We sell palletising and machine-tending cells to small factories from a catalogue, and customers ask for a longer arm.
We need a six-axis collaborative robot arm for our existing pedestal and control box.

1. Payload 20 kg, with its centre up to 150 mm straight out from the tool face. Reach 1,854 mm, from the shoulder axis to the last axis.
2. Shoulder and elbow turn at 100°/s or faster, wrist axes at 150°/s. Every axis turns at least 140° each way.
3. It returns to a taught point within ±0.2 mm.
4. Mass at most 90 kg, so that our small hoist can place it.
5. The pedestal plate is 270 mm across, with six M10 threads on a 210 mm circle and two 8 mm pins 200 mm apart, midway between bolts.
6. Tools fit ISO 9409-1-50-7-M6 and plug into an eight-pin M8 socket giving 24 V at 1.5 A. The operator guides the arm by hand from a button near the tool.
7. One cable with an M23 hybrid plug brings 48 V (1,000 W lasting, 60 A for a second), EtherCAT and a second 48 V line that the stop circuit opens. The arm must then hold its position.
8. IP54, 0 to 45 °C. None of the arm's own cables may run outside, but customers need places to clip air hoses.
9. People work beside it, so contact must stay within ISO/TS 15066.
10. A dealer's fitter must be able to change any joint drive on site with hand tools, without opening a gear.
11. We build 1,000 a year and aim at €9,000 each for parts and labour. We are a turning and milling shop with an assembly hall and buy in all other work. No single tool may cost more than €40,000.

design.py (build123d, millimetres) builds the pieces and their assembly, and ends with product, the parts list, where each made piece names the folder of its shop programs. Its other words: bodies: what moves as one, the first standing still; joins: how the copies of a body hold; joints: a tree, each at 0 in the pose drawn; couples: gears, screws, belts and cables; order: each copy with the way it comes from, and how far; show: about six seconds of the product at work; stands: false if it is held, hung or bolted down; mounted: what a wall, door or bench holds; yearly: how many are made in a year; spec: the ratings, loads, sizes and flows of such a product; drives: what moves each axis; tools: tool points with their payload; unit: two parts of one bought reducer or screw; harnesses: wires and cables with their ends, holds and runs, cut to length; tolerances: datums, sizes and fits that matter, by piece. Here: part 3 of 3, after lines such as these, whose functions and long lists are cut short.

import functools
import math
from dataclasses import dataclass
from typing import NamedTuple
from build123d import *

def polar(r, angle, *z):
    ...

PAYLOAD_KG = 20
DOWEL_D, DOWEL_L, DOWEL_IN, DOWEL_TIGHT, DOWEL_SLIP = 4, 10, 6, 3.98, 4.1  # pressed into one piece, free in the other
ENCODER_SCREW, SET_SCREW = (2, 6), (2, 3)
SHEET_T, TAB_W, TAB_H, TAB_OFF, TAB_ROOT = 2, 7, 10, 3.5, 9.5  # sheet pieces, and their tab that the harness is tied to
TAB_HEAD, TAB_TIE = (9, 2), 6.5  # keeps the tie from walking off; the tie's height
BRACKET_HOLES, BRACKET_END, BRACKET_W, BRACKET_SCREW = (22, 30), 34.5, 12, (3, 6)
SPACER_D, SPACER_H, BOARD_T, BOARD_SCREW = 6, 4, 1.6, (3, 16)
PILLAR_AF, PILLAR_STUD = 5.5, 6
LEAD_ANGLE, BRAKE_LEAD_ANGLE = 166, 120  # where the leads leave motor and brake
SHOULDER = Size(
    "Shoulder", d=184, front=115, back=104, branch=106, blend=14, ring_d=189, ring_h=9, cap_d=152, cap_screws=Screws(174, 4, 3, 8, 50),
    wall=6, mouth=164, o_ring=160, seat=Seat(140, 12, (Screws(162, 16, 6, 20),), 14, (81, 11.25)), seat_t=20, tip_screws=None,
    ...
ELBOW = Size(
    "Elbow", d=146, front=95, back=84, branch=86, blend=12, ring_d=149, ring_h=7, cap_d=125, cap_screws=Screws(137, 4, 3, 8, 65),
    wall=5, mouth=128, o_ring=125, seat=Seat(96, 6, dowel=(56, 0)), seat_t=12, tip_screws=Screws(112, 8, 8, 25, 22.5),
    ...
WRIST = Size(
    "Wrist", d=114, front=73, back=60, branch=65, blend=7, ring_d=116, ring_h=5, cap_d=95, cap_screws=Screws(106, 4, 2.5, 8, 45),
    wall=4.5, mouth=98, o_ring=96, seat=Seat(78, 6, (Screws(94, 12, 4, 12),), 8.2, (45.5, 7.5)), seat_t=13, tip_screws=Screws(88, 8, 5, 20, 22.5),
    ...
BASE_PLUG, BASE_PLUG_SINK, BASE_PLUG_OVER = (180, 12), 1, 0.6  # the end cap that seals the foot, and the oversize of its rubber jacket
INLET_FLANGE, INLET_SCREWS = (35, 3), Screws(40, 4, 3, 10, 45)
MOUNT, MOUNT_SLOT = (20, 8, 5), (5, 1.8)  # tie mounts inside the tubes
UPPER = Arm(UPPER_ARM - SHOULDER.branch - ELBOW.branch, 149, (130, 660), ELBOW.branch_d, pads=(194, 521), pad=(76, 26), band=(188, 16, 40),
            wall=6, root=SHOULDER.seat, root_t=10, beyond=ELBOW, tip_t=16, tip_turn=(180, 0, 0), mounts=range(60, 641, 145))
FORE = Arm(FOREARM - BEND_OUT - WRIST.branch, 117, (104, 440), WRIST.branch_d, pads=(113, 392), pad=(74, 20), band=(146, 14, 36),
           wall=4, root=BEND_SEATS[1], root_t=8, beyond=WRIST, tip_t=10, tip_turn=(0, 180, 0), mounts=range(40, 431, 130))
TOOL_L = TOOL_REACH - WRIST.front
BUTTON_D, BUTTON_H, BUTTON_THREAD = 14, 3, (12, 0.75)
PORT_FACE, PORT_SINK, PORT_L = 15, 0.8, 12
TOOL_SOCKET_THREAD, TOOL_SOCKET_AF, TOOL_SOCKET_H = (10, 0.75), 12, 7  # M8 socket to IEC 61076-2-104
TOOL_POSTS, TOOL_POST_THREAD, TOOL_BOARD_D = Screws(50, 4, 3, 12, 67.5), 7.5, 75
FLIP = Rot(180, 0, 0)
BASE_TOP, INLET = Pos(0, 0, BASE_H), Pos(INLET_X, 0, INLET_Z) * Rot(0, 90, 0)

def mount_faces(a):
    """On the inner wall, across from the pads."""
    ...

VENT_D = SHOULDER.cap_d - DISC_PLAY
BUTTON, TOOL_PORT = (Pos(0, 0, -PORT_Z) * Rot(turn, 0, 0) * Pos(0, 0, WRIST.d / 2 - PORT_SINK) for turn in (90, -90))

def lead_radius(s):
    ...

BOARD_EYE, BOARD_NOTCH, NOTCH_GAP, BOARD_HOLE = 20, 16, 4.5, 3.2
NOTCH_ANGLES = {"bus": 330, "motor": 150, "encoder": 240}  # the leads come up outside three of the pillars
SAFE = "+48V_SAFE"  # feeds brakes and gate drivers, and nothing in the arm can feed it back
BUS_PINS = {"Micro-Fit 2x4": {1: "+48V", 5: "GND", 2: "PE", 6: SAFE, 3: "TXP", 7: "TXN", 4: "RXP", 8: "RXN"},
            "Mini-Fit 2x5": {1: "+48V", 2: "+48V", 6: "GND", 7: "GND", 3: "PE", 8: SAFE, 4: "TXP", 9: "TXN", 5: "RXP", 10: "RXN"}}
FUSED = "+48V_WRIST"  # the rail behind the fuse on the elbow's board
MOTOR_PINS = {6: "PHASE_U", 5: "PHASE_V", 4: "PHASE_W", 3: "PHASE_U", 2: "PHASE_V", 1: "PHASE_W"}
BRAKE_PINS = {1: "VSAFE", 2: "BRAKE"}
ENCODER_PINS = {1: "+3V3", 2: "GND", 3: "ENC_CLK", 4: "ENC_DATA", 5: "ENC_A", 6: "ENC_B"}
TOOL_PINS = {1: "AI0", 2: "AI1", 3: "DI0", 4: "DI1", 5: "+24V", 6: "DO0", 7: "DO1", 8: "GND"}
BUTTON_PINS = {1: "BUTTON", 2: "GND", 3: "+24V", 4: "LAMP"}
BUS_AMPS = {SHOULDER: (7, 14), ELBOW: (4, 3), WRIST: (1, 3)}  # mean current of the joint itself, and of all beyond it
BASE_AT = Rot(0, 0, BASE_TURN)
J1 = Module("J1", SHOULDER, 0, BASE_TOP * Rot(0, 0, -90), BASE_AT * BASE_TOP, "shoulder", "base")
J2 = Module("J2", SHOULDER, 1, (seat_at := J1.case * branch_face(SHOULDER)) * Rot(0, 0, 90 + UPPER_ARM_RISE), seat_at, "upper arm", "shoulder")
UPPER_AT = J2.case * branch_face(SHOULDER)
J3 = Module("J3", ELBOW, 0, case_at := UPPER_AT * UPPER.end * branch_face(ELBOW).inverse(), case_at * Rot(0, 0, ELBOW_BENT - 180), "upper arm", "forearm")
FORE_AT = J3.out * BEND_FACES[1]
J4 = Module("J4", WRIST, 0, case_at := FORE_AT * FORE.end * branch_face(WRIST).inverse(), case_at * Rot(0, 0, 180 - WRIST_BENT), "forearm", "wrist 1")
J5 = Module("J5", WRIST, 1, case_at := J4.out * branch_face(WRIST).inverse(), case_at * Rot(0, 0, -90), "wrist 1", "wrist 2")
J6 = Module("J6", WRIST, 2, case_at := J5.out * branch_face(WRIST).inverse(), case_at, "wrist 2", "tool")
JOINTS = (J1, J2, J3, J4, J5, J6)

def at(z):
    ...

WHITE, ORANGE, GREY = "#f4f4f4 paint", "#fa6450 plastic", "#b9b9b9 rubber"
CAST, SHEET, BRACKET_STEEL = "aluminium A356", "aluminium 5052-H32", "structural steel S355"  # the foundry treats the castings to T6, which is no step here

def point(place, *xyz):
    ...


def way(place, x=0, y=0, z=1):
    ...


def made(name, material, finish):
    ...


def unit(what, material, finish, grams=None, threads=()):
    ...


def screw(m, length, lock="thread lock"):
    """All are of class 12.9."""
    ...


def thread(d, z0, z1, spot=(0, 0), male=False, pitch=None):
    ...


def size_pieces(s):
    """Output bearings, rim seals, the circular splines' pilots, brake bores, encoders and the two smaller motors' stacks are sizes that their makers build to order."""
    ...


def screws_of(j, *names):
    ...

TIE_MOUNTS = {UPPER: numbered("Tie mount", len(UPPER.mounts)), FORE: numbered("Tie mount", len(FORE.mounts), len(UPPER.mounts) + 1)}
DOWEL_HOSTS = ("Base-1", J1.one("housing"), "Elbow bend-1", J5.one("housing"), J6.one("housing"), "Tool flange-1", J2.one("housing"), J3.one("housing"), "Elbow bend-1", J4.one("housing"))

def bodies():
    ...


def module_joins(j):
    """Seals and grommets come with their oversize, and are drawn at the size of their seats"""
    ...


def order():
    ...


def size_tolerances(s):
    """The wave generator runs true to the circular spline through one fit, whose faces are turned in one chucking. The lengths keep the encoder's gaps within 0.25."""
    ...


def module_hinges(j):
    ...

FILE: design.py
# ---------------------------------------------------------------- wiring
# Rails: 48 V, 21 A mean and 60 A for a second, from the control box through the base socket and from board to board, with earth and two twisted EtherCAT pairs.
#   The box has the main fuse; its braking chopper, set to 54 V, lies on the arm's side of fuse and contactors, so that a stop leaves it on the rail.
#   A slow 6.3 A fuse on the elbow's board guards the thinner wires to the wrist.
#   Each drive board makes 3.3 V (logic and encoder, 0.5 A) from it behind a 0.5 A fuse; the tool board also makes 24 V for the tool socket, 1.5 A, limited at 1.8.
# Safe rail: a second 48 V, 1.7 A, from the box's safety relay and a 3 A fuse on a wire of its own. It alone feeds the brake coils and each board's 12 V for the gates.
#   The stop button opens it: the gates go dark, so the motors give no torque, and the springs shut all six brakes, whatever the motors feed back or the firmware does.
#   As a second channel each board reads this rail, and opens its own brake switch.
# Earth: the base through the socket's shell, each other link through one screw of its board.
# Motors: three-phase bridge of the joint's own board (100 V switches), socket J3, two leads a phase. All are wound for 0.16 N m/A: 40, 17 and 5.5 A at the joints'
#   rated torque, and 44, 44 and 41 V between two phases at full speed.
# Brakes: low-side switch, 48 V, 0.25 A, socket J5. Encoders: socket J4. Guiding button and tool socket: J3 and J2 of the tool board.
BUS_WIRE = {"Mini-Fit 2x5": ("AWG16 flex", 8.2), "Micro-Fit 2x4": ("AWG20 flex", 4.8)}  # power wires, and the bundle across
INLET_WIRE, INLET_SOCKET, INLET_AMPS = "AWG16 silicone", "Mini-Fit Plus HCS 2x5", 11.5  # the lead that feeds the whole arm; its plug's contacts bear this with four loaded
SAFE_WIRE, SAFE_AMPS = "AWG22 flex violet", 1.7
PHASE_WIRE = {SHOULDER: ("AWG12 PTFE", 20, 8.5), ELBOW: ("AWG16 PTFE", 8.5, 5.8), WRIST: ("AWG22 PTFE", 2.75, 3.4)}  # wire, amps in each, bundle across
FINE_WIRE, FINE_BUNDLE, TOOL_WIRE = "AWG28 PTFE", 2.3, "AWG26 PTFE"
SIGNAL_AMPS, BRAKE_AMPS, OUTPUT_AMPS, TOOL_AMPS = 0.1, 0.25, 0.5, 1.5
COLOURS = {"+48V": "red", "GND": "black", "PE": "green-yellow", "TXP": "yellow", "TXN": "orange", "RXP": "white", "RXN": "blue",
           "PHASE_U": "red", "PHASE_V": "white", "PHASE_W": "black"}
BY_PIN = ("white", "brown", "green", "yellow", "grey", "pink", "blue", "red")
FREE = {  # free lengths between plugs and ties
    SHOULDER: dict(tube=238, eye=37, bus=56, branch=95, motor=90, brake=68, encoder=78),
    ELBOW: dict(tube=188, eye=31, bus=48, motor=75, brake=60, encoder=63),
    WRIST: dict(tube=139, eye=26, bus=44, branch=50, motor=68, brake=57, encoder=55)}
TIE_DROP = 8  # the ties on the pillars, under the encoder plate
FREE_BASE, FREE_TOOL, FREE_PORT, FREE_BEND = 110, 80, 22, 105
FREE_ARM = {UPPER: (194, 264), FORE: (110, 179)}  # before the first mount and after the last
PARTING = FORE_AT * Pos(-5, 0, -45) * Rot(0, 90, 0)  # the plug pair in the elbow bend; its two tails let the forearm stand a hand's width off


def plug(board, ref, **more):
    return {"board": board, "ref": ref, "after": board, **more}


def leads_of(copy, place, pitch):
    """Wires that leave a bought unit along the z of the location, side by side along its x."""
    return {"on": copy, "by": "lead", "at": point(place, 0, 0, 0), "out": way(place), "row": way(place, 1, 0, 0), "pitch": round(pitch, 1)}


def pillar_tie(j, bundle):
    s, angle = j.s, NOTCH_ANGLES["bus"]
    pillar = j.all("pillar", s.pillars.n)[(angle - s.pillars.start) // 90]
    return {"tie": pillar, "after": screws_of(j, "mount screw")[0], "at": point(j.case, *polar((s.pillars.pcd + PILLAR_AF + bundle) / 2, angle, s.z_encoder - TIE_DROP)), "along": way(j.case)}


def notch(j, lead, bundle):
    return point(j.case, *polar((j.s.pillars.pcd + bundle) / 2 + NOTCH_GAP + 0.5, NOTCH_ANGLES[lead], j.s.z_board + BOARD_T))


def tube_ties(j, bundle):
    """At both ends of the cable tube; the loose wires between them take the joint's twist."""
    return {"flange": {"tie": j.shared("Cable bracket")[0], "after": j.shared("Bracket screw", 2)[0],
                       "at": point(j.out, TAB_OFF - bundle / 2, 0, -j.s.spigot[1] - TAB_TIE), "along": way(j.out)},
            "plate": {"tie": j.one("heat plate"), "after": f"@{j.name} heat sink", "at": point(j.case, 0, bundle / 2 - TAB_OFF, j.s.z_heat + TAB_TIE), "along": way(j.case)}}


def branch_way(j):
    """From the branch's axis up beside the motor to the tie on the pillar."""
    s = j.s
    r = (s.carrier_d + s.d) / 4 - s.wall / 2
    return [point(j.case, *polar(r, -10, s.front + s.d / 10)), point(j.case, *polar(r - 2, NOTCH_ANGLES["bus"] + 4, s.z_brake - 3))]


def mount_ties(a, place, bundle):
    braid = 0.6
    return {copy: {"tie": copy, "at": point(place * face, 0, 0, MOUNT[2] + (bundle + braid) / 2), "along": way(place)} for copy, face in zip(TIE_MOUNTS[a], mount_faces(a))}


def arm_run(a, start, way_in, way_out):
    """In a braid from a tie in one joint, or from the plug in the elbow bend, over the tube's mounts, to the tie in the next joint."""
    spans = [step for copy, z0, z1 in zip(TIE_MOUNTS[a][1:], a.mounts, a.mounts[1:]) for step in (z1 - z0 + 1, copy)]
    return {"via": [start, FREE_ARM[a][0], *way_in, TIE_MOUNTS[a][0], *spans, FREE_ARM[a][1], *way_out, "tip"], "cover": "braid"}


def bus(name, after, kind, amps, ends, holds, *runs, plus="+48V", crossed=True, safe=True, wire=None):
    """One length of the bus, from end a to end b; the pairs cross over once between two boards."""
    pins, wires = {net: pin for pin, net in BUS_PINS[kind].items()}, []
    for pin, net in BUS_PINS[kind].items():
        if net[1] == "X":
            mate = {"T": "R", "R": "T"}[net[0]] + net[1:] if crossed else net
            wires.append([f"OUT_{net}" + f">IN_{mate}" * crossed, f"a.{pin}", f"b.{pins[mate]}", f"AWG26 flex twisted {COLOURS[net]}", 0.05])
        elif net == SAFE:
            wires += [[net, f"a.{pin}", f"b.{pin}", SAFE_WIRE, SAFE_AMPS]] * safe
        else:
            share = 0 if net == "PE" else amps / list(BUS_PINS[kind].values()).count(net)
            wires.append([plus if net == "+48V" else net, f"a.{pin}", f"b.{pin}", f"{wire or BUS_WIRE[kind][0]} {COLOURS[net]}", share])
    return {"name": name, "after": after, "ends": dict(zip("ab", ends)), "holds": holds, "runs": list(runs), "wires": wires}


def bus_harnesses():
    """Each comes finished and tested. One that passes a joint is drawn through the cable tube with its plug, before the slit grommets go in."""
    (heavy, (_, thick)), (light, (_, thin)) = BUS_WIRE.items()
    on_bench = lambda j: j.shared("Encoder plate screw", 4)[0]
    into, out_of = (lambda j: plug(j.one("drive board"), "J1")), (lambda j: plug(j.one("drive board"), "J2"))
    tube = lambda j, end: [end, FREE[j.s]["eye"], "plate", FREE[j.s]["tube"], "flange"]
    side = lambda j, end, tie, bundle: [end, FREE[j.s]["bus"], notch(j, "bus", bundle), tie]
    cups = BASE_AT * INLET * at(-PORT_L) * FLIP
    inlet = {"on": "Base socket-1", "after": "Base socket-1", "by": "solder", "at": point(cups, 0, 0, 0), "out": way(cups),
             "pins": {str(pin): point(cups, *polar(6, 36 * pin, 0)) for pin in BUS_PINS[heavy]}}
    ties = tube_ties(J1, thick)
    ties["flange"]["after"] = "Base socket-1"  # through the open foot
    yield bus("Base to J1", "Base socket-1", heavy, sum(BUS_AMPS[SHOULDER]), (inlet, {**into(J1), "amps": INLET_AMPS}), ties, ["a", FREE_BASE, "flange"], tube(J1, "b"), wire=INLET_WIRE)
    yield bus("J1 to J2", on_bench(J2), heavy, BUS_AMPS[SHOULDER][1], (out_of(J1), into(J2)), {"pillar": pillar_tie(J1, thick), **tube_ties(J2, thick)},
              side(J1, "a", "pillar", thick), ["flange", FREE[SHOULDER]["branch"], *branch_way(J1), "pillar"], tube(J2, "b"))
    ties = {"root": pillar_tie(J2, thick), **mount_ties(UPPER, UPPER_AT, thick), "tip": pillar_tie(J3, thick)}
    along = arm_run(UPPER, "root", [*branch_way(J2)[::-1], point(UPPER_AT, 0, 0, 0)], [point(UPPER_AT, 0, 0, UPPER.length), *branch_way(J3)])
    yield bus("Upper arm", TIE_MOUNTS[UPPER][-1], heavy, sum(BUS_AMPS[ELBOW]), (out_of(J2), into(J3)), ties, side(J2, "a", "root", thick), along, side(J3, "b", "tip", thick))
    pair = lambda side, mate: {"by": light, "body": "forearm", "at": point(PARTING, 0, 0, 0), "out": way(PARTING, z=side), "row": way(PARTING, 0, 1, 0), "mates": mate}
    yield bus("J3 to forearm", on_bench(J3), light, BUS_AMPS[ELBOW][1], (out_of(J3), {**pair(-1, "Forearm.a"), "after": "@Forearm"}), tube_ties(J3, thin),
              tube(J3, "a"), ["flange", FREE_BEND, "b"], plus=FUSED, crossed=False)
    ties = {**mount_ties(FORE, FORE_AT, thin), "tip": pillar_tie(J4, thin)}
    along = arm_run(FORE, "a", [], [point(FORE_AT, 0, 0, FORE.length), *branch_way(J4)])
    yield bus("Forearm", TIE_MOUNTS[FORE][-1], light, BUS_AMPS[ELBOW][1], ({**pair(1, "J3 to forearm.b"), "after": "@Forearm"}, into(J4)), ties,
              along, side(J4, "b", "tip", thin), plus=f"{FUSED}>+48V")
    for j, beyond in ((J4, J5), (J5, J6)):
        yield bus(f"{j.name} to {beyond.name}", on_bench(j), light, BUS_AMPS[WRIST][1], (out_of(j), into(beyond)), {**tube_ties(j, thin), "pillar": pillar_tie(beyond, thin)},
                  tube(j, "a"), ["flange", FREE[WRIST]["branch"], *branch_way(beyond), "pillar"], side(beyond, "b", "pillar", thin))
    loop = [point(J6.out, *spot) for spot in ((10, -10, -19), (22, -2, -17), (14, 8, -20))]  # slack to plug it before the tool flange shuts
    yield bus("J6 to tool", on_bench(J6), light, 1, (out_of(J6), {"board": "Tool board-1", "ref": "J1"}), tube_ties(J6, thin), tube(J6, "a"), ["flange", FREE_TOOL, *loop, "b"], safe=False)


def motor_leads(j):
    """The short leads lie in the slots of carrier and encoder plate; their plug goes on at the bench, once they are through the first."""
    s, (wire, amps, bundle) = j.s, PHASE_WIRE[j.s]
    winding = j.case * Pos(*polar(lead_radius(s), LEAD_ANGLE, s.z_floor - 1)) * Rot(0, 0, LEAD_ANGLE + 90) * Rot(25, -15, 0)
    pitch, slot = bundle / 2.8, point(j.case, *polar((s.brake[0] + bundle) / 2 + 3, LEAD_ANGLE, s.z_ring))
    rows = {str(k + 1): point(winding, pitch * (k % 3 - 1), pitch * (k // 3 - 0.5), 0) for k in range(len(MOTOR_PINS))}
    return {"name": f"{j.name} motor", "after": j.one("stator"),
            "ends": {"unit": {**leads_of(j.one("stator"), winding, pitch), "pins": rows}, "board": plug(j.one("drive board"), "J3", fitted_in_place=True)},
            "runs": [["unit", FREE[s]["motor"], slot, notch(j, "motor", bundle), "board"]],
            "wires": [[net, f"unit.{k + 1}", f"board.{pin}", f"{wire} {COLOURS[net]}", amps] for k, (pin, net) in enumerate(MOTOR_PINS.items())]}


def fine_wires(pins):
    tool = {"+24V": TOOL_AMPS, "GND": TOOL_AMPS, "DO0": OUTPUT_AMPS, "DO1": OUTPUT_AMPS}
    wire, amps = (TOOL_WIRE, tool) if pins is TOOL_PINS else (FINE_WIRE, dict.fromkeys(BRAKE_PINS.values(), BRAKE_AMPS))
    return [[net, f"unit.{pin}", f"board.{pin}", f"{wire} {BY_PIN[pin - 1]}", amps.get(net, SIGNAL_AMPS)] for pin, net in pins.items()]


def brake_leads(j):
    s = j.s
    coil = leads_of(j.one("brake body"), j.case * Rot(0, 0, BRAKE_LEAD_ANGLE) * Pos(s.brake[0] / 2, 0, s.z_brake + s.brake[1] / 2) * Rot(0, 90, 0) * Rot(0, 0, 90), 1)
    rim = [point(j.case, *polar(s.pillars.pcd / 2 + 8, NOTCH_ANGLES["motor"] - back, z)) for back, z in ((18, s.z_ring - 2), (6, s.z_board))]
    return {"name": f"{j.name} brake", "after": j.one("drive board"), "ends": {"unit": coil, "board": {"board": j.one("drive board"), "ref": "J5"}},
            "runs": [["unit", FREE[s]["brake"], *rim, "board"]], "wires": fine_wires(BRAKE_PINS)}


def encoder_lead(j):
    s = j.s
    head = leads_of(j.one("encoder read head"), j.case * Pos(0, -s.head_d / 2, s.z_head + 0.7) * Rot(90, 0, 0), 0.8)
    rim = point(j.case, *polar(s.pillars.pcd / 2 + 8, NOTCH_ANGLES["encoder"] + 12, s.z_head))
    return {"name": f"{j.name} encoder", "after": j.one("drive board"), "ends": {"unit": head, "board": {"board": j.one("drive board"), "ref": "J4"}},
            "runs": [["unit", FREE[s]["encoder"], rim, notch(j, "encoder", 3 * FINE_BUNDLE), "board"]], "wires": fine_wires(ENCODER_PINS)}


def tool_leads():
    for copy, place, ref, pins in (("Guiding button-1", BUTTON, "J3", BUTTON_PINS), ("Tool socket-1", TOOL_PORT, "J2", TOOL_PINS)):
        yield {"name": copy[:-2], "after": "Tool socket-1", "ends": {"unit": leads_of(copy, J6.out * at(1.5) * place * at(-PORT_L) * FLIP, 0.8), "board": plug("Tool board-1", ref, fitted_in_place=True)},
               "runs": [["unit", FREE_PORT, "board"]], "wires": fine_wires(pins)}


product = {
    "name": "Six-axis collaborative robot arm, 20 kg, 1854 mm",

    "yearly": 1000,
    "pieces": {
        **made("Base", CAST, WHITE), **made("Upper arm tube", CAST, WHITE), **made("Elbow bend", CAST, WHITE), **made("Forearm tube", CAST, WHITE),
        **made("Upper arm band", "silicone", GREY), **made("Forearm band", "silicone", GREY),
        **made("Vent disc", SHEET, WHITE), **made("Elbow cap", "PC-ABS", "#f4f4f4 plastic"), **made("Wrist cap", "PC-ABS", "#f4f4f4 plastic"),
        **made("Tool flange", "aluminium 6061-T6", "aluminium"), **made("Tool board", "FR4", "green"), **made("Cable bracket", BRACKET_STEEL, "zinc steel"),
        **size_pieces(SHOULDER), **size_pieces(ELBOW), **size_pieces(WRIST),
        **{f"{name} {end} screw": screw(circle.m, circle.length) for name, a in (("Upper arm", UPPER), ("Forearm", FORE)) for end, circle in (("root", a.root_screws), ("tip", a.tip_screws))},
        "Bracket screw": screw(*BRACKET_SCREW), "Read head screw": screw(*ENCODER_SCREW), "Encoder ring screw": screw(*ENCODER_SCREW),
        "Encoder plate screw": screw(WRIST.pillars.m, WRIST.pillars.length), "Encoder set screw": {"bought": "ISO4026 M{}x{}, thread lock".format(*SET_SCREW)},
        "Board screw": screw(*BOARD_SCREW), "Tool board screw": screw(TOOL_POSTS.m, TOOL_POSTS.length), "Base socket screw": screw(INLET_SCREWS.m, INLET_SCREWS.length),
        "Dowel": {"bought": f"ISO2338 {DOWEL_D}x{DOWEL_L}"},
        "Board spacer": unit(f"round spacer M3 x {SPACER_H}, bore {BOARD_HOLE}, outside {SPACER_D}, aluminium", "aluminium", "aluminium"),
        "Vent filter": unit(f"vent filter membrane {VENT_D:g}, IP54, adhesive on both sides", "PTFE on polyester fleece", "#141414 plastic", 5),
        "Base end cap": unit("bore sealing cap VK {} x {}, steel covered with nbr".format(*BASE_PLUG), "rubber NBR", "black rubber", 290),
        "Tie mount": unit("cable tie mount {} x {} x {}, for bonding".format(*MOUNT), "PA6", "black plastic"),
        "Base socket": unit("circular connector M23 hybrid, square flange, 4 power, 4 data and 4 signal pins, earth pin bonded to the shell, 250 V, 30 A", "brass", "nickel", 80),
        "Tool socket": unit("circular connector M8 A, 8 pins, panel, front mount, with leads, 30 V, 1.5 A", "brass", "nickel", 9,
                            [thread(TOOL_SOCKET_THREAD[0], 0, -PORT_L, male=True, pitch=TOOL_SOCKET_THREAD[1])]),
        "Guiding button": unit("panel push button 12 mm, momentary, raised, lit 24 V, with leads, IP65", "stainless steel 304", "#f4f4f4 plastic", 8,
                               [thread(BUTTON_THREAD[0], 0, -PORT_L, male=True, pitch=BUTTON_THREAD[1])]),
    },
    "bodies": bodies(),
    "joins": [*(join for j in JOINTS for join in module_joins(j)), *([f"Dowel-{k + 1}", host, "press"] for k, host in enumerate(DOWEL_HOSTS)),
              ["Upper arm band-1", "Upper arm tube-1", "press"], ["Forearm band-1", "Forearm tube-1", "press"],  # stretched on by hand
              ["Base end cap-1", "Base-1", "press"],
              *([mount, tube, "glue"] for a, tube in ((UPPER, "Upper arm tube-1"), (FORE, "Forearm tube-1")) for mount in TIE_MOUNTS[a])],
    "joints": [hinge for j in JOINTS for hinge in module_hinges(j)],
    # The flexspline turns against the motor; at J1 and J2 it is the housing that moves.
    "couples": [{"follows": f"{j.name} rotor", "drive": j.name, "ratio": j.s.ratio if j.s is SHOULDER else -j.s.ratio,
                 "between": [j.one("flexible bearing"), j.one("flexspline")], "unit": True} for j in JOINTS],
    "drives": [{"joint": j.name, "by": [j.one("stator"), j.one("rotor")], "rated": j.s.rated, "peak": j.s.peak, "speed": j.s.speed, "brake": True} for j in JOINTS],
    "tools": [{"on": "Tool flange-1", "at": point(J6.out, 0, 0, -TOOL_L), "payload_kg": PAYLOAD_KG}],
    "harnesses": [*bus_harnesses(), *(leads(j) for j in JOINTS for leads in (motor_leads, brake_leads, encoder_lead)), *tool_leads()],
    "order": order(),
    "show": [{"move": {"J1": -40, "J2": 65, "J3": -20, "J4": 45}, "seconds": 1.2},
             {"move": {"J2": 85, "J3": -10, "J4": 15, "J6": 45}, "seconds": 0.8},
             {"move": {"J1": 50, "J2": 60, "J3": -25, "J4": 55, "J5": 30, "J6": -45}, "seconds": 1.1},
             {"move": {"J1": 140, "J2": 95, "J3": -45, "J4": 40, "J5": 0, "J6": -135}, "seconds": 1.2},
             {"move": {"J1": 0, "J2": 0, "J3": 0, "J4": 0, "J5": 90, "J6": 0}, "seconds": 1.8},
             {"move": {"J5": 0}, "seconds": 0.8}],
    "tolerances": {**size_tolerances(SHOULDER), **size_tolerances(ELBOW), **size_tolerances(WRIST)},
    "stands": False,
    "mounted": ["Base-1"],
    "spec": {"grams": 80000, "volts": 48, "watts": 1000, "ip": 54, "celsius": [0, 45], "mates": [["Base-1", "PCD 210"], ["Tool flange-1", "PCD 50"]]},
}
